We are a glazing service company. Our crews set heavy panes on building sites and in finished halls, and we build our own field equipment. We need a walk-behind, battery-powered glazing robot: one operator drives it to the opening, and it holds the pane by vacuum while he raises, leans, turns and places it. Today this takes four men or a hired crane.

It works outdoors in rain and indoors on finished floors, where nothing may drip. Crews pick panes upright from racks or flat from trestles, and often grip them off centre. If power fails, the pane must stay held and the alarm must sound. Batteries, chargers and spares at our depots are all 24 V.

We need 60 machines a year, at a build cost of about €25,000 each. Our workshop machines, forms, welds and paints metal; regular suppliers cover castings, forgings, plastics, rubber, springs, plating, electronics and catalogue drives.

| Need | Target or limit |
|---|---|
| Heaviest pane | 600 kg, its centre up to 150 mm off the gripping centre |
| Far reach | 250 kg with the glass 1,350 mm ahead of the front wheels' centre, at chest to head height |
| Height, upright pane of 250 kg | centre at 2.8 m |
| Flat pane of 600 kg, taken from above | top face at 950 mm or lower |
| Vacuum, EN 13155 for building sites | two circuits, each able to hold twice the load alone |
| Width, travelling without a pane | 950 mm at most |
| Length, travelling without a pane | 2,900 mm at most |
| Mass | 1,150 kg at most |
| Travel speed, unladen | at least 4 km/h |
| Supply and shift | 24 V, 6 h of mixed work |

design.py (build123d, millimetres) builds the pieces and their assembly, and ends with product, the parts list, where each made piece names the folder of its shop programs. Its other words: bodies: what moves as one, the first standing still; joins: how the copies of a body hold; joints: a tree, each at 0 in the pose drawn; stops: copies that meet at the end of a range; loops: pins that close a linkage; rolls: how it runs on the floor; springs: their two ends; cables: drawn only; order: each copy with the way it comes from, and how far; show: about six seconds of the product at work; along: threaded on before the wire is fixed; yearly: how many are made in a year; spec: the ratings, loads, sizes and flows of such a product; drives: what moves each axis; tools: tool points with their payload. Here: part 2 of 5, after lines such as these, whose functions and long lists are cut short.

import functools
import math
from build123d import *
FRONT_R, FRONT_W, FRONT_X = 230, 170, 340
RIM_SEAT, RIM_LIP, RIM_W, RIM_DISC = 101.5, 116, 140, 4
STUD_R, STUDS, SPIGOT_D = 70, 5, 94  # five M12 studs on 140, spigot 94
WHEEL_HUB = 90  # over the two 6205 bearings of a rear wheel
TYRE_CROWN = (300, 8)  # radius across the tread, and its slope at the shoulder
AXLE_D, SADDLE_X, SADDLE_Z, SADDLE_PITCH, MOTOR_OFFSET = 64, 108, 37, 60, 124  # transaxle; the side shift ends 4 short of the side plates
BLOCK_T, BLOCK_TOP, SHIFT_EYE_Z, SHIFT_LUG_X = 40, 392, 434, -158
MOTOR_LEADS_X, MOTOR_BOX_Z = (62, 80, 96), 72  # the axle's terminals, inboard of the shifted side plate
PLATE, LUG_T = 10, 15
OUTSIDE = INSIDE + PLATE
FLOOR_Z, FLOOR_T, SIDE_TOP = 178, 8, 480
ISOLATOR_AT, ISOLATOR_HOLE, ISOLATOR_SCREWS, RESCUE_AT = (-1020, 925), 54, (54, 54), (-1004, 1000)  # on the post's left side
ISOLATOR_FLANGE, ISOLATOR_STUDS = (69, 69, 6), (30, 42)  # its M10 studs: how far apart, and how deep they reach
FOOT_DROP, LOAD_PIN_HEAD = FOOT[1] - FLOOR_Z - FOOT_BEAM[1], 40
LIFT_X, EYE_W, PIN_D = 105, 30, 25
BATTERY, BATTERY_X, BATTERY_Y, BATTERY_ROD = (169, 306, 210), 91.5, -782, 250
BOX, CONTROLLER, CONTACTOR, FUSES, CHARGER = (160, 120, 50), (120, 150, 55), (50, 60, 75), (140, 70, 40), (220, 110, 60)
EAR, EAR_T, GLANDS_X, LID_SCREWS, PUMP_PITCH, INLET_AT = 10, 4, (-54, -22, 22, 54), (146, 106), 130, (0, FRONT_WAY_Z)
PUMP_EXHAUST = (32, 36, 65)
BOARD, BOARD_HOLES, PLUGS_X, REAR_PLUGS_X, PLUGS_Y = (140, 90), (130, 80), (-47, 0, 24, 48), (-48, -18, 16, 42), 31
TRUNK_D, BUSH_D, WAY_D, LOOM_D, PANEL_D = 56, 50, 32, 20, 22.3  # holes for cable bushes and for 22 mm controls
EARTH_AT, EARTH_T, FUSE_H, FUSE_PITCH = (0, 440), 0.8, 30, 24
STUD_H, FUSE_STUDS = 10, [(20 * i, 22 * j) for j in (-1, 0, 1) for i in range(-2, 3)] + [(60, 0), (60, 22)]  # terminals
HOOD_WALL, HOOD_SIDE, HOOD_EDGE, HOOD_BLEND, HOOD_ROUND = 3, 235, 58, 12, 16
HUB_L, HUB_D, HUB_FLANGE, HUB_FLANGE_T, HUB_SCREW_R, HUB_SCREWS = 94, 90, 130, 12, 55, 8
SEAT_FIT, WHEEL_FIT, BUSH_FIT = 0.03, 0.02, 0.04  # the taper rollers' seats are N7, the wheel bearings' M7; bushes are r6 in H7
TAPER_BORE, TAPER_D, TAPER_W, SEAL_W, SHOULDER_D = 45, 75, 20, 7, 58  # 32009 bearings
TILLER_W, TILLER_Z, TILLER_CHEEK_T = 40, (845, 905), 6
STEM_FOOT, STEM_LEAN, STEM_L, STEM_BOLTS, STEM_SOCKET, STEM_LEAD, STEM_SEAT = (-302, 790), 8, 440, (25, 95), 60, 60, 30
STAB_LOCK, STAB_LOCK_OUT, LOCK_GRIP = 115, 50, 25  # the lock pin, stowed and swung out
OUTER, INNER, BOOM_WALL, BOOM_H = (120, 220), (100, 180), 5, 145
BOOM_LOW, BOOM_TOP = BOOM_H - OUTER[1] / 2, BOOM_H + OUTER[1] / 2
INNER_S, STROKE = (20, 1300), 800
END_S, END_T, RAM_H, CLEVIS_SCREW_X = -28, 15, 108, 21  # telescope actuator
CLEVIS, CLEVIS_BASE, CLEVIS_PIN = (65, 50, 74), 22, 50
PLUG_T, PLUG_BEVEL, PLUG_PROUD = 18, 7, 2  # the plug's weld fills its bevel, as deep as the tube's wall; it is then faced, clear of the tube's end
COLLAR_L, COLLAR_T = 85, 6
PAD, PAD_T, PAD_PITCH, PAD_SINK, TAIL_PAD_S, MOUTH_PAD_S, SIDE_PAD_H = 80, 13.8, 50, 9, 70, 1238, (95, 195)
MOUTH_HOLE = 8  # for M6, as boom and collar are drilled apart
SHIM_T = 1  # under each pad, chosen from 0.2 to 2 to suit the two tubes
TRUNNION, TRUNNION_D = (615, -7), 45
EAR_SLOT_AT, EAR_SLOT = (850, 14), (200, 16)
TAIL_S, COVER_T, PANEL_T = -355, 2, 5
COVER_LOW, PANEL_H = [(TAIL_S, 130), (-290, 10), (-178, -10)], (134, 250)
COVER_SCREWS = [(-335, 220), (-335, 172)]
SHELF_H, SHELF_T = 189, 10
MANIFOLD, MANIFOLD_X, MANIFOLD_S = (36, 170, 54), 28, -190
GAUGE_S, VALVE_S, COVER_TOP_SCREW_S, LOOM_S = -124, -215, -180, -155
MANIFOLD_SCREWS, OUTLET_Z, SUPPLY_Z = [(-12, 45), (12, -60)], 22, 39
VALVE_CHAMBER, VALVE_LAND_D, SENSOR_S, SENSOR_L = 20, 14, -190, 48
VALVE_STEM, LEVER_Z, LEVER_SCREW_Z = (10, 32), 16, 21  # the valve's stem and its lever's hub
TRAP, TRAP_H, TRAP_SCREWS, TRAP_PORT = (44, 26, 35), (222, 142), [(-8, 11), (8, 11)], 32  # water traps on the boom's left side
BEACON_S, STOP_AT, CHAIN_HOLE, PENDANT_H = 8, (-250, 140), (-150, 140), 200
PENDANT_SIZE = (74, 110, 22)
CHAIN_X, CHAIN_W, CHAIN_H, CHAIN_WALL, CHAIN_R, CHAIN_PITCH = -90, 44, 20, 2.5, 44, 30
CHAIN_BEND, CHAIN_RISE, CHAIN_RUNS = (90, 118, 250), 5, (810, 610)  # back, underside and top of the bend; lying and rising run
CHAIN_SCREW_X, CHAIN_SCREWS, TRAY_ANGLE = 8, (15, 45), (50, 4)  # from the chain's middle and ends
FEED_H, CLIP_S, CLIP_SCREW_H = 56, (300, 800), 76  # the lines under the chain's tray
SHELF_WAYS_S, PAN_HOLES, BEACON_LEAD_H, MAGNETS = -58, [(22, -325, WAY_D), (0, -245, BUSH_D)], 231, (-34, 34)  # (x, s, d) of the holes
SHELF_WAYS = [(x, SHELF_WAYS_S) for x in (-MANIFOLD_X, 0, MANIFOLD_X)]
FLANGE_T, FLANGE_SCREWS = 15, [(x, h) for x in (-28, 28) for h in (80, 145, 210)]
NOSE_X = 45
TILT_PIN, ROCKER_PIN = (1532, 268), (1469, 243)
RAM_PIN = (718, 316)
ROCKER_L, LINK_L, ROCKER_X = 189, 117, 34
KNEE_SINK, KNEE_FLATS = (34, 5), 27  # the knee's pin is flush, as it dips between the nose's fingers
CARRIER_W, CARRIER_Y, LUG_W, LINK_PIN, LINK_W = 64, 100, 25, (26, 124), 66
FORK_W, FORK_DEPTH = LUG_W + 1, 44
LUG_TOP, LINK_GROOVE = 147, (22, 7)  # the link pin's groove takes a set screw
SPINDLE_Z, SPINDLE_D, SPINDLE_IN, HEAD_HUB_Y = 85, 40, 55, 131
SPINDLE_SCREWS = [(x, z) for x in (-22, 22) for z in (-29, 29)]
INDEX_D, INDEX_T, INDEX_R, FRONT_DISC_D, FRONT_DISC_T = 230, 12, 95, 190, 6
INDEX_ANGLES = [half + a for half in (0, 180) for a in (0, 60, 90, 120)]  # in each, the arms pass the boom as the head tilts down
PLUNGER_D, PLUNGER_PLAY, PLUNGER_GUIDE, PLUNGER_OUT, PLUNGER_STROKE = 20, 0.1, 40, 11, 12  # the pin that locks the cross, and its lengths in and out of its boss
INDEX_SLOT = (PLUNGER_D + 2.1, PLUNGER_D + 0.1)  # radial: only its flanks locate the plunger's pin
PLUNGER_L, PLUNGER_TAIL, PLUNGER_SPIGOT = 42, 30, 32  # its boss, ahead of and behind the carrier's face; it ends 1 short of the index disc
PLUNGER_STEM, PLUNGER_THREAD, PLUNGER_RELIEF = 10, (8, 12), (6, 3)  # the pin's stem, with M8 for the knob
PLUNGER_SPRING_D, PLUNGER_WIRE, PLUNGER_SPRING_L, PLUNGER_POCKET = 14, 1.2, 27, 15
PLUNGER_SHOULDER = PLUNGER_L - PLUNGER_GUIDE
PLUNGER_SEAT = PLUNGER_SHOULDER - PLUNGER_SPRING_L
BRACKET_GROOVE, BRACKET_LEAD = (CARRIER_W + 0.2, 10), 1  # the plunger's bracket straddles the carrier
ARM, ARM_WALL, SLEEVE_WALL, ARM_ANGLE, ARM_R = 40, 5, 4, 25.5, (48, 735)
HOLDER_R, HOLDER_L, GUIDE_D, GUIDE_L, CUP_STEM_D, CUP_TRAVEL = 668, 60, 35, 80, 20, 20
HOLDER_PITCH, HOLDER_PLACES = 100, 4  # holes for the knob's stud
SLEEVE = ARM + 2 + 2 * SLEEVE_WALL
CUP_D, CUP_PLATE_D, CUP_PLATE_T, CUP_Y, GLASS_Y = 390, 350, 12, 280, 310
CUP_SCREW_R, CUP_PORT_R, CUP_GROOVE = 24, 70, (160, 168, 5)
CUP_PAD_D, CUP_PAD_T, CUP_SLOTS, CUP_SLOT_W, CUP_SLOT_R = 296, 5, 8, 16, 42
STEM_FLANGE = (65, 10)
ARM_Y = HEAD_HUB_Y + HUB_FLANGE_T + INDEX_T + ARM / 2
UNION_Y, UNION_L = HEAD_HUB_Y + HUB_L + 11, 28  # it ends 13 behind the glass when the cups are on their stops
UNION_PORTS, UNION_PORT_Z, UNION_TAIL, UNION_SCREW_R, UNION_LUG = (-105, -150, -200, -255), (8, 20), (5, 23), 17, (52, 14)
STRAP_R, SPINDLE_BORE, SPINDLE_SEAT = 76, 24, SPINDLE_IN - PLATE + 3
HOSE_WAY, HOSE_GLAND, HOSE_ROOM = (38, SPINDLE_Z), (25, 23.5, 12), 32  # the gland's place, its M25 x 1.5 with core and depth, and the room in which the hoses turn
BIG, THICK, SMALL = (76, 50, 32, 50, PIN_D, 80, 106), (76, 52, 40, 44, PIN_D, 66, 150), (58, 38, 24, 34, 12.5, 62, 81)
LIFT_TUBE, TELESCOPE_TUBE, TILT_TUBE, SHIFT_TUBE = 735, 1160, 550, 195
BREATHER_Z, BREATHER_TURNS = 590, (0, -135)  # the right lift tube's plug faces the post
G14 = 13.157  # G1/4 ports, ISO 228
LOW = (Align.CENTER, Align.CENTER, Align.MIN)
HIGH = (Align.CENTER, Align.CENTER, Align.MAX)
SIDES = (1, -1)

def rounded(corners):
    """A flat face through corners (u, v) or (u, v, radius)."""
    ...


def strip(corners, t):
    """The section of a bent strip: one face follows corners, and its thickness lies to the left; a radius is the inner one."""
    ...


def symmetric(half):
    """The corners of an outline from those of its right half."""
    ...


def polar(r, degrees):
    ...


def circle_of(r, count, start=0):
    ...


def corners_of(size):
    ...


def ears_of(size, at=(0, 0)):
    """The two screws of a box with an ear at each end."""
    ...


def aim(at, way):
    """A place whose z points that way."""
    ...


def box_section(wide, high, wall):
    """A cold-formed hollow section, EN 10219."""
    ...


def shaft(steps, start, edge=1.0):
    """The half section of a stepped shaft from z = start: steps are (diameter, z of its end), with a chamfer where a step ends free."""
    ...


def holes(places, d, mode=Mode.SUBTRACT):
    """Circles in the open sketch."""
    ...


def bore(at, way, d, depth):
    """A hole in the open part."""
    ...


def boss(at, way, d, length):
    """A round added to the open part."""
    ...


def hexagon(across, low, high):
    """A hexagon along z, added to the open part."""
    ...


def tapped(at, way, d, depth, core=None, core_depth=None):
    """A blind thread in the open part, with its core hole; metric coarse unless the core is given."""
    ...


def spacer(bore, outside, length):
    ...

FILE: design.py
def make_lift_ear():
    with BuildPart() as part:
        with BuildSketch():
            add(rounded([(458, BOOM_LOW), (462, -84, 65), (590, -84, 80), (680, -34, 100), (965, -26, 20), (980, BOOM_LOW)]))
            holes([TRUNNION], TRUNNION_D + 0.4)
            holes([(524, -10)], 32)
            with Locations(EAR_SLOT_AT):
                SlotOverall(*EAR_SLOT, mode=Mode.SUBTRACT)
        extrude(amount=PLATE)
    return part.part


def make_lift_trunnion():
    shoulder, end = LIFT_X - EYE_W / 2 - 0.5, LIFT_X + EYE_W / 2 + 0.5
    with BuildPart() as part:
        revolve(shaft([(PIN_D - 0.04, -shoulder), (TRUNNION_D, shoulder), (PIN_D - 0.04, end)], -end), Axis.Z)
        for s in SIDES:
            tapped((0, 0, s * end), (0, 0, -s), 10, 20)
    return part.part


def make_mouth_collar():
    """One of two halves round the boom's mouth."""
    x, h = OUTER[0] / 2, OUTER[1] / 2
    with BuildPart() as part:
        extrude(strip([(1, h), (x, h, 2 * BOOM_WALL), (x, -h, 2 * BOOM_WALL), (1, -h)], COLLAR_T), COLLAR_L / 2, both=True)
        with Locations(aim((PAD_PITCH / 2, 0, 0), (0, 1, 0))):
            Cylinder(MOUTH_HOLE / 2, 2 * OUTER[1], mode=Mode.SUBTRACT)
    return part.part


def make_lifting_eye():
    with BuildPart() as part:
        with BuildSketch():
            add(rounded(symmetric([(48, 0), (37, 116, 38)])))
            with Locations((0, 72)):
                SlotOverall(58, 44, rotation=90, mode=Mode.SUBTRACT)
            holes([(s * 18, 22) for s in SIDES], 12)
        extrude(amount=12)
    return part.part


def make_valve_shelf():
    with BuildPart() as part:
        with BuildSketch():
            add(rounded(symmetric([(50, -290, 10), (50, END_S)])))
            holes([(s * MANIFOLD_X + x, MANIFOLD_S + y) for s in SIDES for x, y in MANIFOLD_SCREWS], 5.5)
            holes([(0, LOOM_S), *SHELF_WAYS], LOOM_D)
            holes([(s * MANIFOLD_X, SENSOR_S) for s in SIDES], 22)
        extrude(amount=SHELF_T)
    return part.part


def make_chain_tray():
    """x out from the boom's side, z along it."""
    leg, t = TRAY_ANGLE
    with BuildPart() as part:
        with BuildSketch():
            Polygon((0, 0), (leg, 0), (leg, t), (t, t), (t, leg), (0, leg), align=None)
        extrude(amount=CHAIN_RUNS[0])
        for back in CHAIN_SCREWS:
            bore((-CHAIN_X - CHAIN_SCREW_X - OUTER[0] / 2, 0, CHAIN_RUNS[0] - back), (0, 1, 0), 4, t)
    return part.part


def make_chain_bracket():
    """Welded to the nose's left finger. Drawn from the middle of the chain's moving end."""
    cheek, half = -NOSE_X - PLATE - CHAIN_X, CHAIN_W / 2
    with BuildPart() as part:
        with BuildSketch():
            add(rounded([(-half, -60, 6), (half, -60, 6), (half, 10, 6), (cheek, 28), (cheek, 85), (-half, 20, 20)]))
            holes([(CHAIN_SCREW_X, -back) for back in CHAIN_SCREWS], 4)
        extrude(amount=4)
    return part.part


# Boom tail
def tail_cover(s):
    """One of two halves, as a U so deep doesn't come off the brake; the right one comes off sideways, past its valve and gauge"""
    x, top = OUTER[0] / 2 - COVER_T, BOOM_TOP - COVER_T
    with BuildPart() as part:
        extrude(Plane.XZ * strip([(0, top), (s * x, top, 3), (s * x, -20)][::s], COVER_T), -TAIL_S)
        extrude(Plane.YZ * rounded([(TAIL_S, BOOM_TOP), COVER_LOW[0], (*COVER_LOW[1], 12), (*COVER_LOW[2], 6), (-38, BOOM_TOP - 14), (-38, BOOM_TOP)]), OUTER[0], both=True, mode=Mode.INTERSECT)
        with BuildSketch(Plane.XY.offset(top)):
            for along, d in ((GAUGE_S, 22), (VALVE_S, 32), (COVER_TOP_SCREW_S, 5.5)):
                holes([(s * MANIFOLD_X, along)], d, Mode.ADD)
                if s > 0 and along != COVER_TOP_SCREW_S:
                    with Locations((MANIFOLD_X / 2, along)):
                        Rectangle(MANIFOLD_X, d)
            holes([(0, LOOM_S)], LOOM_D, Mode.ADD)
        extrude(amount=COVER_T, mode=Mode.SUBTRACT)
        with BuildSketch(Plane.YZ):
            holes(COVER_SCREWS, 5.5, Mode.ADD)
            if s < 0:
                holes([STOP_AT], PANEL_D, Mode.ADD)
                holes([CHAIN_HOLE], BUSH_D, Mode.ADD)
        extrude(amount=s * OUTER[0], mode=Mode.SUBTRACT)
    return part.part


def make_right_tail_cover():
    return tail_cover(1)


def make_left_tail_cover():
    return tail_cover(-1)


def pan_holes():
    """Their places on the pan's underside, z outward."""
    return [aim((x, s, a[1] + (s - a[0]) * (b[1] - a[1]) / (b[0] - a[0])), (0, b[1] - a[1], a[0] - b[0])) for (x, s, _), a, b in zip(PAN_HOLES, COVER_LOW, COVER_LOW[1:])]


def make_tail_pan():
    (s0, h0), knee, (s1, h1) = COVER_LOW
    with BuildPart() as part:
        extrude(Plane.YZ * strip([(s0, h0), (*knee, 10), (s1 - 8, h1 + 8 * (knee[1] - h1) / (s1 - knee[0]))], COVER_T), OUTER[0] / 2 - COVER_T, both=True)
        for place, (_, _, d) in zip(pan_holes(), PAN_HOLES):
            with Locations(place):
                Cylinder(d / 2, 10, mode=Mode.SUBTRACT)
    return part.part


def make_tail_panel():
    x = OUTER[0] / 2 - COVER_T
    with BuildPart() as part:
        extrude(Plane.XY.offset(PANEL_H[0]) * strip([(-x, TAIL_S + 34), (-x, TAIL_S, PANEL_T), (x, TAIL_S, PANEL_T), (x, TAIL_S + 34)], PANEL_T), PANEL_H[1] - PANEL_H[0])
        with BuildSketch(Plane.YZ):
            holes(COVER_SCREWS, 5, Mode.ADD)
        extrude(amount=OUTER[0], both=True, mode=Mode.SUBTRACT)
    return part.part


def make_vacuum_manifold():
    """The tank's line enters the valve's chamber from the rear. Below the reamed land, the cups' gallery leads past sensor and gauge to the outlet. Ports G1/4."""
    half, top, valve = MANIFOLD[1] / 2, MANIFOLD[2], VALVE_S - MANIFOLD_S
    with BuildPart() as part:
        Box(*MANIFOLD, align=LOW)
        tapped((0, half, OUTLET_Z), (0, -1, 0), G14, 12, 11.8, half - valve + 5)
        tapped((0, -half, SUPPLY_Z), (0, 1, 0), G14, 12, 11.8, 18)
        bore((0, -half, SUPPLY_Z), (0, 1, 0), 6, half + valve)
        tapped((0, valve, top), (0, 0, -1), 20, 12, 18.5, VALVE_CHAMBER)
        bore((0, valve, top), (0, 0, -1), VALVE_LAND_D, top - OUTLET_Z)
        with Locations((0, valve, OUTLET_Z)):
            Cone(0, VALVE_LAND_D / 2, 0.3 * VALVE_LAND_D, align=HIGH, mode=Mode.SUBTRACT)  # the drill's point
        tapped((0, SENSOR_S - MANIFOLD_S, 0), (0, 0, 1), G14, 12, 11.8, OUTLET_Z)
        tapped((0, GAUGE_S - MANIFOLD_S, top), (0, 0, -1), G14, 12, 11.8, 18)
        bore((0, GAUGE_S - MANIFOLD_S, top), (0, 0, -1), 6, top - OUTLET_Z)
        tapped((0, COVER_TOP_SCREW_S - MANIFOLD_S, top), (0, 0, -1), 5, 10)
        for x, y in MANIFOLD_SCREWS:
            tapped((x, y, 0), (0, 0, 1), 5, 12)
    return part.part


# Telescope
def make_inner_boom():
    with BuildPart() as part:
        extrude(Plane.XZ.offset(PLUG_PROUD - INNER_S[1]) * box_section(*INNER, BOOM_WALL), INNER_S[1] - PLUG_PROUD - INNER_S[0])
        with Locations(*[(s * PAD_PITCH / 2, TAIL_PAD_S) for s in SIDES]):
            Cylinder(2.5, INNER[1], mode=Mode.SUBTRACT)
        with Locations(aim((0, TAIL_PAD_S, 0), (1, 0, 0))):
            Cylinder(8, INNER[0], mode=Mode.SUBTRACT)
    return part.part


def plug_outline():
    return Pos(0, BOOM_H) * rounded([(a * (INNER[0] / 2 - BOOM_WALL - 0.15), b * (INNER[1] / 2 - BOOM_WALL - 0.15), PLUG_BEVEL + 1) for a, b in ((1, 1), (-1, 1), (-1, -1), (1, -1))])


def make_boom_plug():
    """The nose's flange bears on z = 0."""
    with BuildPart() as part:
        extrude(plug_outline(), PLUG_T)
        chamfer(part.faces().sort_by(Axis.Z)[0].edges(), PLUG_BEVEL)
        with BuildSketch():
            holes(FLANGE_SCREWS, 12, Mode.ADD)
            holes([(s * CLEVIS_SCREW_X, RAM_H) for s in SIDES], 11, Mode.ADD)
        extrude(amount=PLUG_T, mode=Mode.SUBTRACT)
    return part.part


def make_telescope_clevis():
    """One at each end of the actuator, for its ball eyes: z from the face that it is screwed to, x along its pin."""
    wide, high, long = CLEVIS
    with BuildPart() as part:
        Box(*CLEVIS, align=LOW)
        with Locations((0, 0, CLEVIS_BASE)):
            Box(EYE_W + 1, high, long, align=LOW, mode=Mode.SUBTRACT)
        bore((-wide / 2, 0, CLEVIS_PIN), (1, 0, 0), PIN_D, wide)
        for s in SIDES:
            tapped((s * CLEVIS_SCREW_X, 0, 0), (0, 0, 1), 10, 20)
    return part.part


def make_tail_pad():
    with BuildPart() as part:
        Box(PAD, PAD, PAD_T, align=LOW)
        with Locations(*[(s * PAD_PITCH / 2, 0, PAD_T) for s in SIDES]):
            CounterBoreHole(2.75, 5.5, PAD_SINK)
    return part.part


def make_mouth_pad():
    with BuildPart() as part:
        Box(PAD, PAD, PAD_T, align=LOW)
        with Locations(*[(s * PAD_PITCH / 2, 0, PAD_T) for s in SIDES]):
            Hole(3.5)
    return part.part


def make_pad_shim():
    with BuildPart() as part:
        with BuildSketch():
            RectangleRounded(PAD, PAD, 3)
            holes([(s * PAD_PITCH / 2, 0) for s in SIDES], 6.4)
        extrude(amount=SHIM_T)
    return part.part


def make_side_pad():
    with BuildPart() as part:
        revolve(shaft([(16.1, 0), (36, 4.7 - SHIM_T)], -4.5 - SHIM_T, 0.5), Axis.Z)
    return part.part


# Nose weldment, MAG
def make_nose_flange():
    with BuildPart() as part:
        with BuildSketch():
            add(rounded(symmetric([(OUTER[0] / 2 + 3, BOOM_LOW + 12, 10), (OUTER[0] / 2 + 3, BOOM_TOP, 5)])))
            holes(FLANGE_SCREWS, 13.5)
            holes([(s * CLEVIS_SCREW_X, RAM_H) for s in SIDES], 20)
        extrude(amount=FLANGE_T)
    return part.part


def make_nose_cheek():
    """Its finger reaches back over the boom to the tilt actuator's pin."""
    face = INNER_S[1] + FLANGE_T
    with BuildPart() as part:
        with BuildSketch():
            add(rounded([(face, 58), (1405, 144, 200), (1505, 180, 100), (1590, 266, 35), (1552, 300, 40), (1450, 306, 100), (1350, 338, 150), (1048, 352, 300), (800, 362, 150), (RAM_PIN[0] - 32, 347, 30),
                         (RAM_PIN[0] - 32, BOOM_TOP + 17, 30), (INNER_S[1], BOOM_TOP + 17, 8), (INNER_S[1], BOOM_TOP), (face, BOOM_TOP)]))
            holes([TILT_PIN, ROCKER_PIN, RAM_PIN], PIN_D)
        extrude(amount=PLATE)
    return part.part


# Tilt linkage
ROCKER_PLATE = [(-29, -29, 28), (28, -29, 24), (59, 18, 20), (ROCKER_L + 26, -35, 25), (ROCKER_L + 26, 22, 22), (58, 78, 70), (-29, 24, 28)]


def knee_pocket():
    """It holds the knee pin's head by its flats."""
    return rounded([(ROCKER_L + a * KNEE_SINK[0] / 2, b * (KNEE_FLATS + 0.4) / 2, 6) for a, b in ((1, 1), (-1, 1), (-1, -1), (1, -1))])


def rocker_plate(hand):
    """Arched, to pass over the tilt pin when the cups face down. It is welded to the sleeve from the inner side only."""
    with BuildPart() as part:
        with BuildSketch():
            add(rounded(ROCKER_PLATE))
            holes([(0, 0)], 40.4)
            holes([(ROCKER_L, 0)], PIN_D)
        extrude(amount=PLATE)
        if hand > 0:
            bore((ROCKER_L, 0, PLATE), (0, 0, -1), *KNEE_SINK)
        else:
            extrude(knee_pocket(), KNEE_SINK[1], mode=Mode.SUBTRACT)
    return part.part


def make_right_rocker_plate():
    return rocker_plate(1)


def make_left_rocker_plate():
    return rocker_plate(-1)


def make_rocker_sleeve():
    return spacer(PIN_D + 3, 40, 2 * NOSE_X - 1)


def make_tilt_link():
    with BuildPart() as part:
        with BuildSketch():
            SlotCenterToCenter(LINK_L, 44)
            holes([(s * LINK_L / 2, 0) for s in SIDES], PIN_D + 3)
        extrude(amount=LINK_W / 2, both=True)
        with BuildSketch(Plane.XZ):
            with Locations(*[(s * LINK_L / 2, 0) for s in SIDES]):
                SlotOverall(2 * FORK_DEPTH, FORK_W)
        extrude(amount=30, both=True, mode=Mode.SUBTRACT)
    return part.part


CARRIER = [(-32, -32, 30), (55, -32, 30), (CARRIER_Y, 40), (CARRIER_Y, 126), (50, LUG_TOP, 24), (3, LUG_TOP, 22), (3, 50, 20), (-32, 28, 30)]
CARRIER_RELIEF = [(54, 165), (-26, 165), (-26, 81), (54, 107, 12)]


def make_head_carrier():
    """Drawn as (y, z) from the tilt pin."""
    with BuildPart() as part:
        with BuildSketch():
            add(rounded(CARRIER))
            holes([(0, 0)], PIN_D + 3)
            holes([LINK_PIN], PIN_D)
            holes([HOSE_WAY], HOSE_GLAND[1])
        extrude(amount=CARRIER_W / 2, both=True)
        for z in (LUG_W / 2, -CARRIER_W / 2):
            extrude(Plane.XY.offset(z) * rounded(CARRIER_RELIEF), (CARRIER_W - LUG_W) / 2, mode=Mode.SUBTRACT)
        bore((*LINK_PIN, 0), (0, 1, 0), 6, LUG_TOP)
        bore((CARRIER_Y, SPINDLE_Z, 0), (-1, 0, 0), SPINDLE_D, SPINDLE_SEAT)
        bore((CARRIER_Y, SPINDLE_Z, 0), (-1, 0, 0), HOSE_ROOM, CARRIER_Y - HOSE_WAY[0])
        bore((*HOSE_WAY, -CARRIER_W / 2), (0, 0, 1), HOSE_GLAND[0], HOSE_GLAND[2])
        for x, z in SPINDLE_SCREWS:
            tapped((CARRIER_Y, SPINDLE_Z + z, x), (-1, 0, 0), 8, 18)
    return part.part


def make_plunger_bracket():
    """z from the carrier's face. The groove's flanks pass the pane's torque to the carrier's sides."""
    wide, deep = BRACKET_GROOVE
    with BuildPart() as part:
        with BuildSketch(Plane.XY.offset(-deep)):
            add(rounded([(-46, -42, 12), (INDEX_R + 26, -42, 36), (INDEX_R + 26, 42, 36), (-46, 42, 12)]))
            holes([(0, 0)], SPINDLE_D + 0.4)
            holes(SPINDLE_SCREWS, 9)
            holes([(INDEX_R, 0)], PLUNGER_SPIGOT + 0.4)
        extrude(amount=deep + PLATE)
        with BuildSketch(Plane.XZ):
            add(rounded(symmetric([(wide / 2 + BRACKET_LEAD, -deep), (wide / 2, BRACKET_LEAD - deep), (wide / 2, 0)])))
        extrude(amount=50, both=True, mode=Mode.SUBTRACT)
    return part.part


def make_plunger_boss():
    """MAG welded all round on both faces of the bracket, throat 4, and bored after that. The step in its bore ends the pin's stroke."""
    mouth = (0, 0, PLUNGER_L)
    with BuildPart() as part:
        revolve(shaft([(PLUNGER_SPIGOT, PLATE), (38, PLUNGER_L)], -PLUNGER_TAIL), Axis.Z)
        bore(mouth, (0, 0, -1), PLUNGER_D, PLUNGER_GUIDE + PLUNGER_STROKE)
        bore(mouth, (0, 0, -1), PLUNGER_POCKET, PLUNGER_L - PLUNGER_SEAT)
        bore(mouth, (0, 0, -1), PLUNGER_STEM + 0.5, PLUNGER_L + PLUNGER_TAIL)
    return part.part


def plunger_relief():
    root, wide = PLUNGER_RELIEF
    return ring(root, PLUNGER_THREAD[0], wide, -PLUNGER_TAIL - wide)


def make_plunger_pin():
    """Quenched and tempered bar, 30 HRC as sold; greased. It goes in from the disc's side, so it stays locked even without its knob."""
    tail = (0, 0, -PLUNGER_TAIL)
    with BuildPart() as part:
        revolve(shaft([(PLUNGER_D - PLUNGER_PLAY, PLUNGER_L + PLUNGER_OUT)], PLUNGER_SHOULDER), Axis.Z)
        boss(tail, (0, 0, 1), PLUNGER_STEM, PLUNGER_TAIL + PLUNGER_SHOULDER)
        boss(tail, (0, 0, -1), *PLUNGER_THREAD)
        chamfer(part.faces().sort_by(Axis.Z)[0].edges(), 1)
        add(plunger_relief(), mode=Mode.SUBTRACT)
    return part.part


def make_plunger_spring():
    # Six working coils, 1.4 N/mm, 16 N as fitted; drawn as its envelope
    return spacer(PLUNGER_SPRING_D - 2 * PLUNGER_WIRE, PLUNGER_SPRING_D, PLUNGER_SPRING_L)


def make_spindle():
    """z as the head's y. Hollow, for the two vacuum lines."""
    flange, end = CARRIER_Y + PLATE, UNION_Y
    with BuildPart() as part:
        revolve(shaft([(SPINDLE_D - 0.03, flange), (88, flange + 10), (SHOULDER_D, HEAD_HUB_Y + SEAL_W), (TAPER_BORE, end)], flange - SPINDLE_IN), Axis.Z)
        bore((0, 0, end), (0, 0, -1), SPINDLE_BORE, end)
        for s in SIDES:
            tapped((s * UNION_SCREW_R, 0, end), (0, 0, -1), 4, 9)
        with Locations(*[(x, y, flange) for x, y in SPINDLE_SCREWS]):
            Cylinder(4.5, 10, align=LOW, mode=Mode.SUBTRACT)
    return part.part


# Cross weldment, MAG
def make_index_disc():
    with BuildPart() as part:
        with BuildSketch():
            Circle(INDEX_D / 2)
            holes([(0, 0)], HUB_D + 0.4)
            holes(circle_of(HUB_SCREW_R, HUB_SCREWS), 8)
            with Locations(*[Location(polar(INDEX_R, a), a) for a in INDEX_ANGLES]):
                SlotOverall(*INDEX_SLOT, mode=Mode.SUBTRACT)
        extrude(amount=INDEX_T)
    return part.part


def make_front_disc():
    with BuildPart() as part:
        with BuildSketch():
            Circle(FRONT_DISC_D / 2)
            holes([(0, 0)], HUB_D + 1)
            holes([(STRAP_R, s * 10) for s in SIDES], 5)
        extrude(amount=FRONT_DISC_T)
    return part.part


def make_cross_arm():
    with BuildPart() as part:
        extrude(Plane.XY.offset(ARM_R[0]) * box_section(ARM, ARM, ARM_WALL), ARM_R[1] - ARM_R[0])
        for k in range(HOLDER_PLACES):
            bore((0, 0, HOLDER_R - k * HOLDER_PITCH), (-1, 0, 0), 8.5, ARM)
    return part.part


def make_union_strap():
    """It turns the rotary union with the cross. Drawn as the head's (x, y)."""
    foot, (x, lug) = ARM_Y + ARM / 2 + FRONT_DISC_T, UNION_LUG
    with BuildPart() as part:
        extrude(strip([(x, UNION_Y + lug + 10), (x, foot, 3), (STRAP_R + 12, foot)], 3), 20, both=True)
        for s in SIDES:
            bore((STRAP_R, foot, s * 10), (0, 1, 0), 5.5, 3)
            bore((x, UNION_Y + lug, s * 10), (1, 0, 0), 5.5, 3)
    return part.part


# Cups
def make_holder_sleeve():
    with BuildPart() as part:
        extrude(box_section(SLEEVE, SLEEVE, SLEEVE_WALL), HOLDER_L / 2, both=True)
        bore((0, 0, 0), (-1, 0, 0), 9, SLEEVE)
    return part.part


def make_stem_guide():
    return spacer(CUP_STEM_D + 0.1, GUIDE_D, GUIDE_L)


def make_cup_stem():
    """z from the middle of its guide; the step ends the spring's travel."""
    face = CUP_Y - ARM_Y
    with BuildPart() as part:
        revolve(shaft([(12, -GUIDE_L / 2), (CUP_STEM_D, GUIDE_L / 2 + CUP_TRAVEL), (25, face - STEM_FLANGE[1]), (STEM_FLANGE[0], face)], -GUIDE_L / 2 - 21), Axis.Z)
        with Locations(*[(x, y, face) for x, y in circle_of(CUP_SCREW_R, 4, 45)]):
            Hole(3.3, STEM_FLANGE[1])
    return part.part


SPRING_D, SPRING_WIRE, SPRING_L = 33, 3, CUP_Y - ARM_Y - STEM_FLANGE[1] - GUIDE_L / 2


def make_cup_spring():
    # Five working coils, 5 N/mm, 80 N as fitted; drawn as its envelope
    return spacer(SPRING_D - 2 * SPRING_WIRE, SPRING_D, SPRING_L)


def make_suction_cup_plate():
    inner, outer, deep = CUP_GROOVE
    with BuildPart() as part:
        Cylinder(CUP_PLATE_D / 2, CUP_PLATE_T, align=LOW)
        with BuildSketch(Plane.XY.offset(CUP_PLATE_T)):
            Circle(outer)
            Circle(inner, mode=Mode.SUBTRACT)
        extrude(amount=-deep, mode=Mode.SUBTRACT)
        for x, y in circle_of(CUP_SCREW_R, 4, 45):
            bore((x, y, 0), (0, 0, 1), 6, CUP_PLATE_T)
        bore((CUP_PORT_R, 0, 0), (0, 0, 1), G14, CUP_PLATE_T)
    return part.part


def cup_seal_section():
    """Bead, collar, lip and the pad that the glass rests on, as (r, z) from the plate's face. The collar is moulded 4 small and stretched over the plate."""
    inner, outer, deep = CUP_GROOVE
    rim, tip, reach = CUP_PLATE_D / 2, CUP_D / 2, GLASS_Y - CUP_Y - CUP_PLATE_T
    return [(inner - 5, 0), (inner - 0.6, 0), (inner - 0.5, 1 - deep), (outer + 0.5, 1 - deep), (outer + 0.6, 0), (rim - 2.1, 0), (rim - 1.9, -CUP_PLATE_T), (rim + 6, -CUP_PLATE_T), (rim + 7, 3),
            (tip, reach - 2), (tip - 1, reach), (tip - 3, reach), (rim + 2, CUP_PAD_T), (inner - 4, CUP_PAD_T)]


def make_suction_cup_seal():
    with BuildPart() as part:
        revolve(Plane.XZ * rounded(cup_seal_section()), Axis.Z)
    return part.part


def make_cup_pad():
    """It backs the glass inside the seal, and is bonded over the screws' holes. Its slots lead the air to the port."""
    with BuildPart() as part:
        with BuildSketch():
            Circle(CUP_PAD_D / 2)
            with PolarLocations(CUP_PAD_D / 2, CUP_SLOTS):
                SlotOverall(CUP_PAD_D - 2 * CUP_SLOT_R, CUP_SLOT_W, mode=Mode.SUBTRACT)
        extrude(amount=CUP_PAD_T)
    return part.part


# Standard parts
CAP_HEAD = {3: 5.5, 4: 7, 5: 8.5, 6: 10, 8: 13, 10: 16, 12: 18, 16: 24}
BUTTON_HEAD = {4: 7.6, 5: 9.5, 6: 10.5, 8: 14, 10: 17.5}
HEXAGON = {6: (10, 4, 5.2, 7), 8: (13, 5.3, 6.8, 9.2), 10: (16, 6.4, 8.4, 11.4), 12: (18, 7.5, 10.8, 14.4), 16: (24, 10, 14.8, 19.6)}  # across flats, head, nut, locknut
WASHER = {5: (5.3, 10, 1), 16: (17, 32, 5)}
WIDE_WASHER = {6: (6.4, 18, 1.6), 8: (8.4, 30, 2), 10: (10.5, 34, 2.5), 12: (13, 37, 3), 16: (17.5, 56, 5)}
SHAFT_WASHER, KNEE_WASHER_T = (10.5, 48, 2.5), 4


@functools.cache
def screw(head, d, length):
    with BuildPart() as part:
        Cylinder(d / 2, length, align=HIGH)
        if head == "hex":
            hexagon(HEXAGON[d][0], 0, HEXAGON[d][1])
        else:
            r, high = (CAP_HEAD[d] / 2, d) if head == "cap" else (BUTTON_HEAD[d] / 2, 0.55 * d)
            crown = [(r, 0.9 * d), (r - 0.1 * d, d)] if head == "cap" else [(r, 0.1 * d), (0.8 * r, 0.33 * d), (0.45 * r, high)]
            revolve(Plane.XZ * rounded([(0, 0), (r, 0), *crown, (0, high)]), Axis.Z)
            extrude(rounded(circle_of(0.35 * d, 6)).moved(Pos(0, 0, high)), -0.5 * high, mode=Mode.SUBTRACT)
    return part.part


@functools.cache
def nut(d, lock=False):
    across, _, high, locked = HEXAGON[d]
    with BuildPart() as part:
        hexagon(across, 0, high)
        if lock:
            Cylinder(0.46 * across, locked, align=LOW)
        Cylinder(d / 2, locked, align=LOW, mode=Mode.SUBTRACT)
    return part.part


@functools.cache
def ring(inside, outside, length, low=0):
    with BuildPart() as part:
        boss((0, 0, low), (0, 0, 1), outside, length)
        bore((0, 0, low), (0, 0, 1), inside, length)
    return part.part


def sunk_screw(d, length):
    head, high = 1.12 * d, 0.62 * d
    with BuildPart() as part:
        revolve(Plane.XZ * rounded([(0, -length), (d / 2, -length), (d / 2, -high), (head, 0), (0, 0)]), Axis.Z)
        extrude(rounded(circle_of(0.38 * d, 6)), -0.4 * d, mode=Mode.SUBTRACT)
    return part.part


def set_screw(d, length):
    with BuildPart() as part:
        Cylinder(d / 2, length, align=HIGH)
        extrude(rounded(circle_of(0.29 * d, 6)), -0.5 * d, mode=Mode.SUBTRACT)
    return part.part


def make_grease_nipple():
    with BuildPart() as part:
        revolve(shaft([(6, 0), (4.5, 6), (6.5, 10)], -5.5, 0.8), Axis.Z)
        hexagon(7, 0, 3)
    return part.part


def make_knee_washer():
    with BuildPart() as part:
        Cylinder(16, KNEE_WASHER_T, align=LOW)
        with Locations((0, 0, KNEE_WASHER_T)):
            CounterSinkHole(3.3, 6.72, counter_sink_angle=90)
    return part.part


def bush(shaft_d, play, seat, length, low=0):
    return ring(shaft_d + play, seat + BUSH_FIT, length, low)

def make_earth_lug():
    with BuildPart() as part:
        Cylinder(5, EARTH_T, align=LOW)
        with Locations((0, -6)):
            Box(4, 6, EARTH_T, align=LOW)
        boss((0, -8, 2), (0, -1, 0), 4, 8)
        bore((0, 0, 0), (0, 0, 1), 5.3, EARTH_T)
    return part.part


def make_battery_rod():
    with BuildPart() as part:
        Cylinder(4, BATTERY_ROD, align=HIGH)
    return part.part


def make_magnet():
    with BuildPart() as part:
        Cylinder(10, 5, align=LOW)
    return part.part


def make_panel_nut():
    with BuildPart() as part:
        hexagon(27, 0, 5)
        Cylinder(11, 5, align=LOW, mode=Mode.SUBTRACT)
    return part.part


def taper_ring(corners):
    """Cup or cone of a 32009 from its half section; the cone's back is z = 0."""
    with BuildPart() as part:
        revolve(Plane.XZ * rounded(corners), Axis.Z)
    return part.part


def make_taper_cup():
    return taper_ring([(35, 4.5), (TAPER_D / 2, 4.5), (TAPER_D / 2, TAPER_W), (31, TAPER_W)])


def make_taper_cone():
    return taper_ring([(TAPER_BORE / 2, 0), (30, 0), (30, 1.5), (34.98, 4.5), (31.24, 19), (26, 19), (26, TAPER_W), (TAPER_BORE / 2, TAPER_W)])


def make_locknut():
    with BuildPart() as part:
        Cylinder(32.5, 10, align=LOW)
        Cylinder(TAPER_BORE / 2, 10, align=LOW, mode=Mode.SUBTRACT)
        with PolarLocations(32.5, 4):
            Box(5, 6, 10, align=LOW, mode=Mode.SUBTRACT)
    return part.part


def make_hood_standoff():
    long = HOOD_SIDE - HOOD_WALL - OUTSIDE
    with BuildPart() as part:
        hexagon(13, 0, long)
        Cylinder(3, 9, align=HIGH)
        bore((0, 0, long), (0, 0, -1), 6, 14)
    return part.part


def make_gland():
    with BuildPart() as part:
        hexagon(19, 0, 3.5)
        revolve(shaft([(16, 0), (15.2, 5.5), (21.2, 25)], -8), Axis.Z)
        Cylinder(5, 60, mode=Mode.SUBTRACT)
    return part.part


def make_hose_gland():
    """Its rubber insert grips both hoses; they lie one above the other along y."""
    with BuildPart() as part:
        hexagon(29, 0, 4.5)
        revolve(shaft([(HOSE_GLAND[0], 0), (24, 7), (28, 27)], -8), Axis.Z)
        bore((0, 0, 12), (0, 0, -1), 21, 20)
        for s in SIDES:
            bore((0, s * UNION_TAIL[0], 12), (0, 0, 1), 8, 15)
    return part.part


def cable_bush(hole, wall, long):
    # The panel's face is z = 0. Its snap fingers are drawn as a plain sleeve
    with BuildPart() as part:
        revolve(shaft([(hole + BUSH_FIT, 0), (hole + 6, 2)], -long, 0.6), Axis.Z)
        Cylinder(hole / 2 - wall, 30, mode=Mode.SUBTRACT)
    return part.part


# Bought units
def tyre(radius, wide):
    half, bead = wide / 2, RIM_W / 2
    crown, slope = TYRE_CROWN[0], math.radians(TYRE_CROWN[1])
    apex = radius + crown / math.cos(slope) - crown
    side = [(RIM_SEAT, bead), (RIM_LIP + 1, bead), (150, half, 40), (apex - half * math.tan(slope), half, 42)]
    with BuildPart() as part:
        revolve(Plane.XZ * rounded(side + [(apex, 0, crown)] + [(r, -z, *round_) for r, z, *round_ in reversed(side)]), Axis.Z)
        for z in (-30, -12, 12, 30):
            add(ring(2 * radius - 12, 2 * radius + 10, 6, z - 3), mode=Mode.SUBTRACT)
        for s in SIDES:
            with Locations((0, 0, s * (half - 20))), PolarLocations(radius, 28, 3.2 * s):
                Box(40, 9, 56, mode=Mode.SUBTRACT)
    return part.part


def rim_band():
    bead = RIM_W / 2
    side = [(RIM_SEAT, bead), (RIM_LIP, bead), (RIM_LIP, bead + 7), (RIM_LIP - 5, bead + 7), (RIM_SEAT - 3, bead + 2), (RIM_SEAT - 3, 42), (90, 32)]
    return Plane.XZ * rounded(side + [(r, -z) for r, z in reversed(side)])


def make_front_rim():
    with BuildPart() as part:
        revolve(rim_band(), Axis.Z)
        with BuildSketch():
            Circle(92)
            holes([(0, 0)], SPIGOT_D)
            holes(circle_of(STUD_R, STUDS), 13)
        extrude(amount=RIM_DISC)
    return part.part


def make_rear_rim():
    with BuildPart() as part:
        revolve(rim_band(), Axis.Z)
        Cylinder(92, RIM_DISC)
        Cylinder(31, WHEEL_HUB)
        Cylinder(23, WHEEL_HUB, mode=Mode.SUBTRACT)
        for s in SIDES:
            bore((0, 0, s * WHEEL_HUB / 2), (0, 0, -s), 52 - WHEEL_FIT, 15)
    return part.part


def make_hub_cap():
    with BuildPart() as part:
        revolve(Plane.XZ * rounded([(31 - BUSH_FIT / 2, -10), (33, -10), (33, 31, 10), (0, 31), (0, 29), (31, 29, 8)]), Axis.Z)
    return part.part


def make_drive_axle():
    end = FRONT_X - 14
    with BuildPart() as part:
        boss((-end, 0, 0), (1, 0, 0), AXLE_D, 2 * end)
        extrude(Plane.YZ * rounded([(86, -90, 76), (86, 90, 76), (-MOTOR_OFFSET - 74, 70, 60), (-MOTOR_OFFSET - 74, -70, 60)]), 45, both=True)
        boss((45, -MOTOR_OFFSET, 0), (1, 0, 0), 130, 155)
        boss((200, -MOTOR_OFFSET, 0), (1, 0, 0), 96, 35)
        with Locations((MOTOR_LEADS_X[1], -MOTOR_OFFSET - 20, 0)):
            Box(56, 30, MOTOR_BOX_Z, align=LOW)
        for s in SIDES:
            with Locations(aim((s * 45, 0, 0), (s, 0, 0))):
                Cone(56, 42, 42, align=LOW)
            boss((s * end, 0, 0), (-s, 0, 0), 80, 46)
            bore((s * end, 0, 0), (-s, 0, 0), 35.1, 46)
            with Locations((s * SADDLE_X, 0, SADDLE_Z)):
                Box(BLOCK_T, 84, 8, align=HIGH)
                Box(BLOCK_T, 36, SADDLE_Z, align=HIGH)
            for t in SIDES:
                bore((s * SADDLE_X, t * SADDLE_PITCH / 2, SADDLE_Z), (0, 0, -1), 8.5, 8)
                bore((s * SADDLE_X, t * SADDLE_PITCH / 2, SADDLE_Z - 8), (0, 0, -1), 15, AXLE_D)
    return part.part


def make_axle_hub():
    with BuildPart() as part:
        revolve(shaft([(35, -12), (168, 0), (SPIGOT_D - 0.2, 10), (46, 24)], -59.9), Axis.Z)
        for x, y in circle_of(STUD_R, STUDS):
            boss((x, y, 0), (0, 0, 1), 12, 20)
    return part.part


def actuator_motor(size, eye_width):
    """Gear housing and motor: z along the stroke from the rear eye, x along its pin, the motor toward +y. Two screws hold the motor's end cap."""
    across, tube, rod, eye, hole, gears, motor = size
    foot = 0.45 * across
    top, can = foot + gears, 0.94 * across
    with BuildPart() as part:
        extrude(Plane.XY.offset(foot) * rounded(symmetric([(across / 2, -across / 2, 0.4 * across), (across / 2, 1.48 * across, 0.4 * across)])), gears)
        boss((0, across, top), (0, 0, 1), can, motor)
        fillet(part.faces().sort_by(Axis.Z)[-1].edges(), 3)
        add(ring(can - 2, can + 2, 1.5, top + motor - 20).moved(Pos(0, across)), mode=Mode.SUBTRACT)
        boss((0, across, top + motor), (0, 0, 1), 0.35 * across, 6)
        for s in SIDES:
            boss((0, across + s * 0.32 * across, top + motor), (0, 0, 1), 0.15 * across, 5)
        if size is THICK:
            boss((0, 0.8 * across, foot + gears / 2), (1, 0, 0), 22, across / 2 + 10)
        extrude(Plane.YZ * rounded(symmetric([(eye / 2, -eye / 2, eye / 2 - 1), (eye / 2, foot + 1)])), eye_width / 2, both=True)
        bore((-eye_width, 0, 0), (1, 0, 0), hole + 0.05, 2 * eye_width)
        if size is SMALL:
            bore((0, 0, top), (0, 0, -1), rod + 0.2, 0.6 * across)
    return part.part


def actuator_tube(size, end):
    start = 0.45 * size[0] + size[5]
    return ring(size[2] + 0.2, size[1], end - start, start)


def make_lift_tube():
    """With its breather plug toward -y."""
    with BuildPart() as part:
        add(actuator_tube(BIG, LIFT_TUBE))
        boss((0, 3 - BIG[1] / 2, BREATHER_Z), (0, -1, 0), 12, 12)
        boss((0, -9 - BIG[1] / 2, BREATHER_Z), (0, -1, 0), 20, 12)
    return part.part


def actuator_rod(size, length, eye_width):
    """z along the stroke, with the eye at 0."""
    rod, eye, hole = size[2:5]
    with BuildPart() as part:
        boss((0, 0, -length), (0, 0, 1), rod, length - eye / 2 - 4)
        boss((0, 0, -length), (0, 0, 1), eye_width - 1, length - eye / 2 + 3)
        boss((-eye_width / 2, 0, 0), (1, 0, 0), eye, eye_width)
        bore((-eye_width, 0, 0), (1, 0, 0), hole + 0.05, 2 * eye_width)
    return part.part


def make_load_pin():
    """A lift actuator's foot stands on it. Its flag, toward x, lies on the foot beam and keeps its gauges in line."""
    grip = EYE_W + 1 + 2 * PLATE
    with BuildPart() as part:
        revolve(shaft([(PIN_D - 0.04, 0), (PIN_D + 8, LOAD_PIN_HEAD - 10), (14, LOAD_PIN_HEAD)], -grip), Axis.Z)
        with Locations((0, 0, 8)):
            Box(FOOT_DROP - 0.3, 32, 6, align=(Align.MIN, Align.CENTER, Align.MIN))
        bore((0, 0, -grip), (0, 0, 1), 10, 20)
    return part.part


def make_tiller_head():
    """z up the stem from the socket's mouth: two grip loops, thumb throttles and the belly button."""
    rows = [(0, 72, 66, 0), (35, 112, 84, -8), (120, 128, 92, -16), (205, 128, 96, -16), (240, 112, 88, -10)]
    with BuildPart() as part:
        loft([Plane.XY.offset(z) * Pos(0, y) * rounded([(a * wide / 2, b * deep / 2, 26) for a, b in ((1, 1), (-1, 1), (-1, -1), (1, -1))]) for z, wide, deep, y in rows])
        extrude(Plane.YZ * rounded([(-48, 215), (30, 215), (30, 274, 30), (-48, 274, 30)]), 42, both=True)
        for s in SIDES:
            loop = rounded([(s * 30, 20), (s * 165, 38, 60), (s * 228, 125, 55), (s * 178, 186, 48), (s * 30, 186)]).outer_wire()
            path = Plane.XZ.offset(30) * Wire([e for e in loop.edges() if abs(e.center().X) > 31])
            add(Solid.sweep(Wire.make_circle(15, Plane(path @ 0, z_dir=path % 0)), path))
            extrude(Plane.YZ.offset(s * 80) * rounded([(-42, 206, 8), (38, 212, 8), (38, 232, 8), (-42, 238, 8)]), 22, both=True)
        Box(TILLER_W + 0.4, TILLER_W + 0.4, STEM_SOCKET, align=LOW, mode=Mode.SUBTRACT)
        for s in SIDES:
            bore((0, 0, STEM_SOCKET / 2), (s, 0, 0), 6.6, 80)
            bore((s * STEM_SEAT, 0, STEM_SOCKET / 2), (s, 0, 0), 16, 40)
    return part.part


def make_battery():
    with BuildPart() as part:
        Box(*BATTERY, align=LOW)
        fillet(part.edges().filter_by(Axis.Z), 8)
        for s in SIDES:
            boss((0, s * 120, BATTERY[2]), (0, 0, 1), 18, 14)
            bore((0, s * 120, BATTERY[2] + 14), (0, 0, -1), 8, 12)
    return part.part


def make_battery_fuse():
    with BuildPart() as part:
        Cylinder(4, 10, align=HIGH)
        with Locations((0, FUSE_PITCH / 2)):
            Box(23, FUSE_PITCH + 21, FUSE_H - 12, align=LOW)
        with Locations((0, 0), (0, FUSE_PITCH)):
            Cylinder(8, FUSE_H, align=LOW)
    return part.part


def eared_box(size, studs=()):
    with BuildPart() as part:
        Box(*size, align=LOW)
        fillet(part.edges().filter_by(Axis.Z), 6)
        Box(24, size[1] + 4 * EAR - 4, EAR_T, align=LOW)
        for x, y in ears_of(size):
            bore((x, y, 0), (0, 0, 1), 5.5, EAR_T)
        for x, y in studs:
            boss((x, y, size[2]), (0, 0, 1), 16, STUD_H)
    return part.part


def make_control_box():
    with BuildPart() as part:
        add(eared_box(BOX))
        with Locations((0, 0, 3)):
            Box(BOX[0] - 8, BOX[1] - 8, BOX[2], align=LOW, mode=Mode.SUBTRACT)
        for x, y in corners_of(LID_SCREWS):
            boss((x, y, 0), (0, 0, 1), 11, BOX[2])
            bore((x, y, BOX[2]), (0, 0, -1), 4, 12)
        for x, y in corners_of(BOARD_HOLES):
            boss((x, y, 0), (0, 0, 1), 6.5, 10)
            bore((x, y, 10), (0, 0, -1), 3, 7)
        for s in SIDES:
            for x in GLANDS_X:
                bore((x, s * BOX[1] / 2, 36), (0, -s, 0), 16, 4)
    return part.part


def make_control_box_lid():
    with BuildPart() as part:
        with BuildSketch():
            RectangleRounded(*BOX[:2], 6)
            holes(corners_of(LID_SCREWS), 4.5)
        extrude(amount=3)
    return part.part


def make_vacuum_pump():
    with BuildPart() as part:
        with BuildSketch():
            RectangleRounded(PUMP_PITCH + 18, 60, 6)
            holes([(s * PUMP_PITCH / 2, 0) for s in SIDES], 5.5)
        extrude(amount=EAR_T)
        boss((-54, 0, 31), (1, 0, 0), 56, 64)
        with Locations((32, 12, 3)):
            Box(46, 92, 62, align=LOW)
        boss((32, -34, 34), (0, -1, 0), 22, 16)
        bore((32, -50, 34), (0, 1, 0), G14, 11)
        bore(PUMP_EXHAUST, (0, 0, -1), G14, 11)
    return part.part


def make_silencer():
    with BuildPart() as part:
        revolve(shaft([(G14, 0), (14, 20)], -8, 0.5), Axis.Z)
        hexagon(16, 0, 5)
    return part.part


def make_water_trap():
    """z out from the boom's side, y up; the push-in ports lie along x."""
    middle = TRAP[2] / 2
    with BuildPart() as part:
        with Locations((0, 4)):
            Box(*TRAP, align=LOW)
        boss((-TRAP_PORT, 0, middle), (1, 0, 0), 14, 2 * TRAP_PORT)
        boss((0, 0, middle), (0, -1, 0), 30, 45)
        fillet(part.faces().sort_by(Axis.Y)[0].edges(), 6)
        for s in SIDES:
            bore((s * TRAP_PORT, 0, middle), (-s, 0, 0), 8, 14)
        with Locations(*TRAP_SCREWS):
            Cylinder(2.75, TRAP[2], align=LOW, mode=Mode.SUBTRACT)
    return part.part


def chain_band(inside):
    """The energy chain seen from the side, as (s, h), so far inside its skin; the inner band runs out of both ends."""
    (back, low, top), (lying, rising) = CHAIN_BEND, CHAIN_RUNS
    rise, r = math.radians(CHAIN_RISE), CHAIN_R + inside
    knee = Vector(back + inside, top - inside / math.cos(rise) + inside * math.tan(rise))
    end = knee + Vector(*polar(rising + inside, CHAIN_RISE))
    return strip([(end.X, end.Y), (knee.X, knee.Y, r), (back + inside, low + inside, r), (back + lying + inside, low + inside)], CHAIN_H - 2 * inside)


def chain_end(moving):
    """The middle of an end's underside, y toward the end."""
    (back, low, top), (lying, rising) = CHAIN_BEND, CHAIN_RUNS
    return Pos(CHAIN_X, back, top) * Rot(CHAIN_RISE, 0, 0) * Pos(0, rising, -CHAIN_H) if moving else Pos(CHAIN_X, back + lying, low)


def energy_chain(moving):
    parting = CHAIN_BEND[1] + CHAIN_H + 2
    with BuildPart() as part:
        extrude(Plane.YZ.offset(CHAIN_X) * chain_band(0), CHAIN_W / 2, both=True)
        extrude(Plane.YZ.offset(CHAIN_X) * chain_band(CHAIN_WALL), CHAIN_W / 2 - 4, both=True, mode=Mode.SUBTRACT)
        with Locations((CHAIN_X, 0, parting + 0.5 * moving)):
            Box(2 * CHAIN_W, 3 * CHAIN_RUNS[0], 400, align=LOW if moving else HIGH, mode=Mode.INTERSECT)
        with Locations(*[chain_end(moving) * Pos(0, -CHAIN_PITCH * (k + 0.5), CHAIN_H) for k in range((CHAIN_RUNS[moving] - 70) // CHAIN_PITCH)]):
            Box(CHAIN_W - 8, 18, 3 * CHAIN_WALL, mode=Mode.SUBTRACT)
        with Locations(*[chain_end(moving) * Pos(CHAIN_SCREW_X, -back) for back in CHAIN_SCREWS]):
            Cylinder(2.25, 3 * CHAIN_WALL, mode=Mode.SUBTRACT)
    return part.part


def make_cable_clip():
    """z out from the boom's side, y up; the lines pass along x."""
    with BuildPart() as part:
        Box(16, 22, 51, align=LOW)
        with Locations((0, 0, 11)):
            Box(16, 14, 36, align=LOW, mode=Mode.SUBTRACT)
        with Locations((0, CLIP_SCREW_H - FEED_H)):
            Box(16, 20, 5, align=LOW)
            Cylinder(2.75, 5, align=LOW, mode=Mode.SUBTRACT)
    return part.part


def make_vacuum_tank():
    with BuildPart() as part:
        Cylinder(52, 250, align=LOW)
        fillet(part.edges().filter_by(GeomType.CIRCLE), 22)
        Cylinder(4, FLOOR_T, align=HIGH)
        bore((0, 0, 250), (0, 0, -1), G14, 12)
        for s in SIDES:
            boss((0, s * 24, 245), (0, 0, 1), 12, 22)
    return part.part


def make_vacuum_switch():
    with BuildPart() as part:
        Cylinder(G14 / 2, 10, align=HIGH)
        hexagon(24, 0, 14)
        Cylinder(11, 44, align=LOW)
    return part.part


def make_vacuum_sensor():
    with BuildPart() as part:
        revolve(shaft([(G14, 0), (18, SENSOR_L - 10), (12, SENSOR_L)], -10, 0.5), Axis.Z)
        hexagon(19, SHELF_T + 2, SHELF_T + 12)
    return part.part


def make_gauge():
    with BuildPart() as part:
        Cylinder(G14 / 2, 10, align=HIGH)
        hexagon(17, 0, 22)
        Cylinder(6, 62, align=LOW)
        boss((0, -13, 82), (0, 1, 0), 52, 26)
        bore((0, -13, 82), (0, 1, 0), 46, 2)
    return part.part


def make_release_valve():
    """At "hold" its waist (the tank) is open to its nose (the cups); at "release" the nose is open to the vents in its hexagon. The band on the nose is its O-ring."""
    waist = SUPPLY_Z - MANIFOLD[2]
    with BuildPart() as part:
        revolve(shaft([(VALVE_LAND_D - 0.1, -11), (20, 0)], -VALVE_CHAMBER - 7, 0.5), Axis.Z)
        boss((0, 0, -VALVE_CHAMBER - 4), (0, 0, 1), VALVE_LAND_D, 2)
        bore((0, 0, waist + 3.5), (0, 0, -1), 7, VALVE_CHAMBER)
        bore((0, -10, waist), (0, 1, 0), 6, 20)
        hexagon(24, 0, 14)
        for s in SIDES:
            bore((0, s * 12, 8), (0, -s, 0), 5, 6)
        boss((0, 0, 0), (0, 0, 1), 16, LEVER_Z)
        boss((0, 0, 0), (0, 0, 1), *VALVE_STEM)
    return part.part


def make_valve_lever():
    """It goes onto the valve's stem once that is screwed home, and is set to point aft; it tips up to release."""
    with BuildPart() as part:
        boss((0, 0, LEVER_Z), (0, 0, 1), 20, 22)
        boss((0, 0, 30), (0, -0.85, 0.53), 9, 54)
        with Locations((0, -50, 59)):
            Sphere(13)
        with Locations((0, 4, 46)):
            Sphere(15)
        bore((0, 0, 0), (0, 0, 1), VALVE_STEM[0] + 0.05, VALVE_STEM[1] + 1)
        bore((0, 0, LEVER_SCREW_Z), (0, -1, 0), 4, 10)
    return part.part


def make_push_fitting():
    with BuildPart() as part:
        Cylinder(G14 / 2, 9, align=HIGH)
        hexagon(16, 0, 8)
        Cylinder(7, 20, align=LOW)
        Cylinder(3, 60, mode=Mode.SUBTRACT)
        bore((0, 0, 20), (0, 0, -1), 8, 14)
    return part.part


def make_beacon():
    with BuildPart() as part:
        revolve(Plane.XZ * rounded([(0, -26), (5, -26), (5, 0), (24, 0), (24, 22), (38, 28), (36, 70, 20), (0, 74)]), Axis.Z)
    return part.part


def panel_unit(collar, knob, high, deep):
    """A control for a 22 mm hole: the panel's face is z = 0."""
    with BuildPart() as part:
        revolve(shaft([(22, 0), (collar, 6), (20, 14), (knob, high)], -deep), Axis.Z)
    return part.part


def make_isolator():
    """It is wired outside, and goes into the post from there: the post's face is z = 0, and its studs lie along x."""
    apart, deep = ISOLATOR_STUDS
    with BuildPart() as part:
        with BuildSketch():
            RectangleRounded(*ISOLATOR_FLANGE[:2], 8)
            holes(corners_of(ISOLATOR_SCREWS), 5.5)
        extrude(amount=ISOLATOR_FLANGE[2])
        revolve(shaft([(ISOLATOR_HOLE - 2, 0), (56, 26), (44, 32)], -20), Axis.Z)
        Box(12, 44, 48, align=LOW)
        for s in SIDES:
            boss((s * apart / 2, 0, 0), (0, 0, -1), 10, deep)
    return part.part


def make_pendant():
    with BuildPart() as part:
        Box(*PENDANT_SIZE, align=LOW)
        fillet(part.edges().filter_by(Axis.Z), 16)
        with Locations((0, -24, PENDANT_SIZE[2])), GridLocations(22, 18, 3, 3):
            Cylinder(7, 2, align=LOW)
        revolve(Pos(0, 28) * shaft([(20, PENDANT_SIZE[2] + 6), (32, PENDANT_SIZE[2] + 14)], 10), Axis((0, 28, 0), (0, 0, 1)))  # emergency stop
        for y in MAGNETS:
            bore((0, y, 0), (0, 0, 1), 20.1, 5)
    return part.part


def make_lock_pin():
    with BuildPart() as part:
        revolve(shaft([(10, 0), (22, 12)], -LOCK_GRIP - 9), Axis.Z)
    return part.part


def make_plunger_knob():
    """Screwed against the stem's shoulder, with thread lock."""
    with BuildPart() as part:
        revolve(shaft([(18, 10), (32, 26)], 0), Axis.Z)
        bore((0, 0, 0), (0, 0, 1), PLUNGER_THREAD[0], PLUNGER_THREAD[1] + 3)
    return part.part


def make_union_stator():
    """The hoses are pushed onto its two tails on the bench and led through the spindle; then it goes straight in, on two sunk screws."""
    apart, long = UNION_TAIL
    with BuildPart() as part:
        revolve(shaft([(SPINDLE_BORE - 0.1, 0), (44, UNION_L)], -5, 0.5), Axis.Z)
        for s in SIDES:
            boss((0, s * apart, 0), (0, 0, -1), 6.5, long)
            bore((0, s * apart, 0), (0, 0, -1), 5, long)
        with Locations(*[(s * UNION_SCREW_R, 0, UNION_L) for s in SIDES]):
            CounterBoreHole(2.25, 3.75, 5)
    return part.part


def make_union_rotor():
    x, high = UNION_LUG
    with BuildPart() as part:
        boss((0, 0, 1), (0, 0, 1), 68, UNION_L - 1)
        for k, angle in enumerate(UNION_PORTS):
            boss((0, 0, UNION_PORT_Z[k % 2]), (*polar(1, angle), 0), 13, 46)
        with Locations((x / 2, 0, high)):
            Box(x, 34, 16)
        bore((0, 0, 0), (0, 0, 1), 44.1, UNION_L)
        for s in SIDES:
            bore((x, s * 10, high), (-1, 0, 0), 5, 9)
    return part.part


def make_star_knob():
    """The tip of its stud is z = 0."""
    with BuildPart() as part:
        revolve(shaft([(8, 50), (18, 62), (44, 74)], 0), Axis.Z)
        with Locations((0, 0, 62)), PolarLocations(27, 5):
            Cylinder(10, 12, align=LOW, mode=Mode.SUBTRACT)
    return part.part
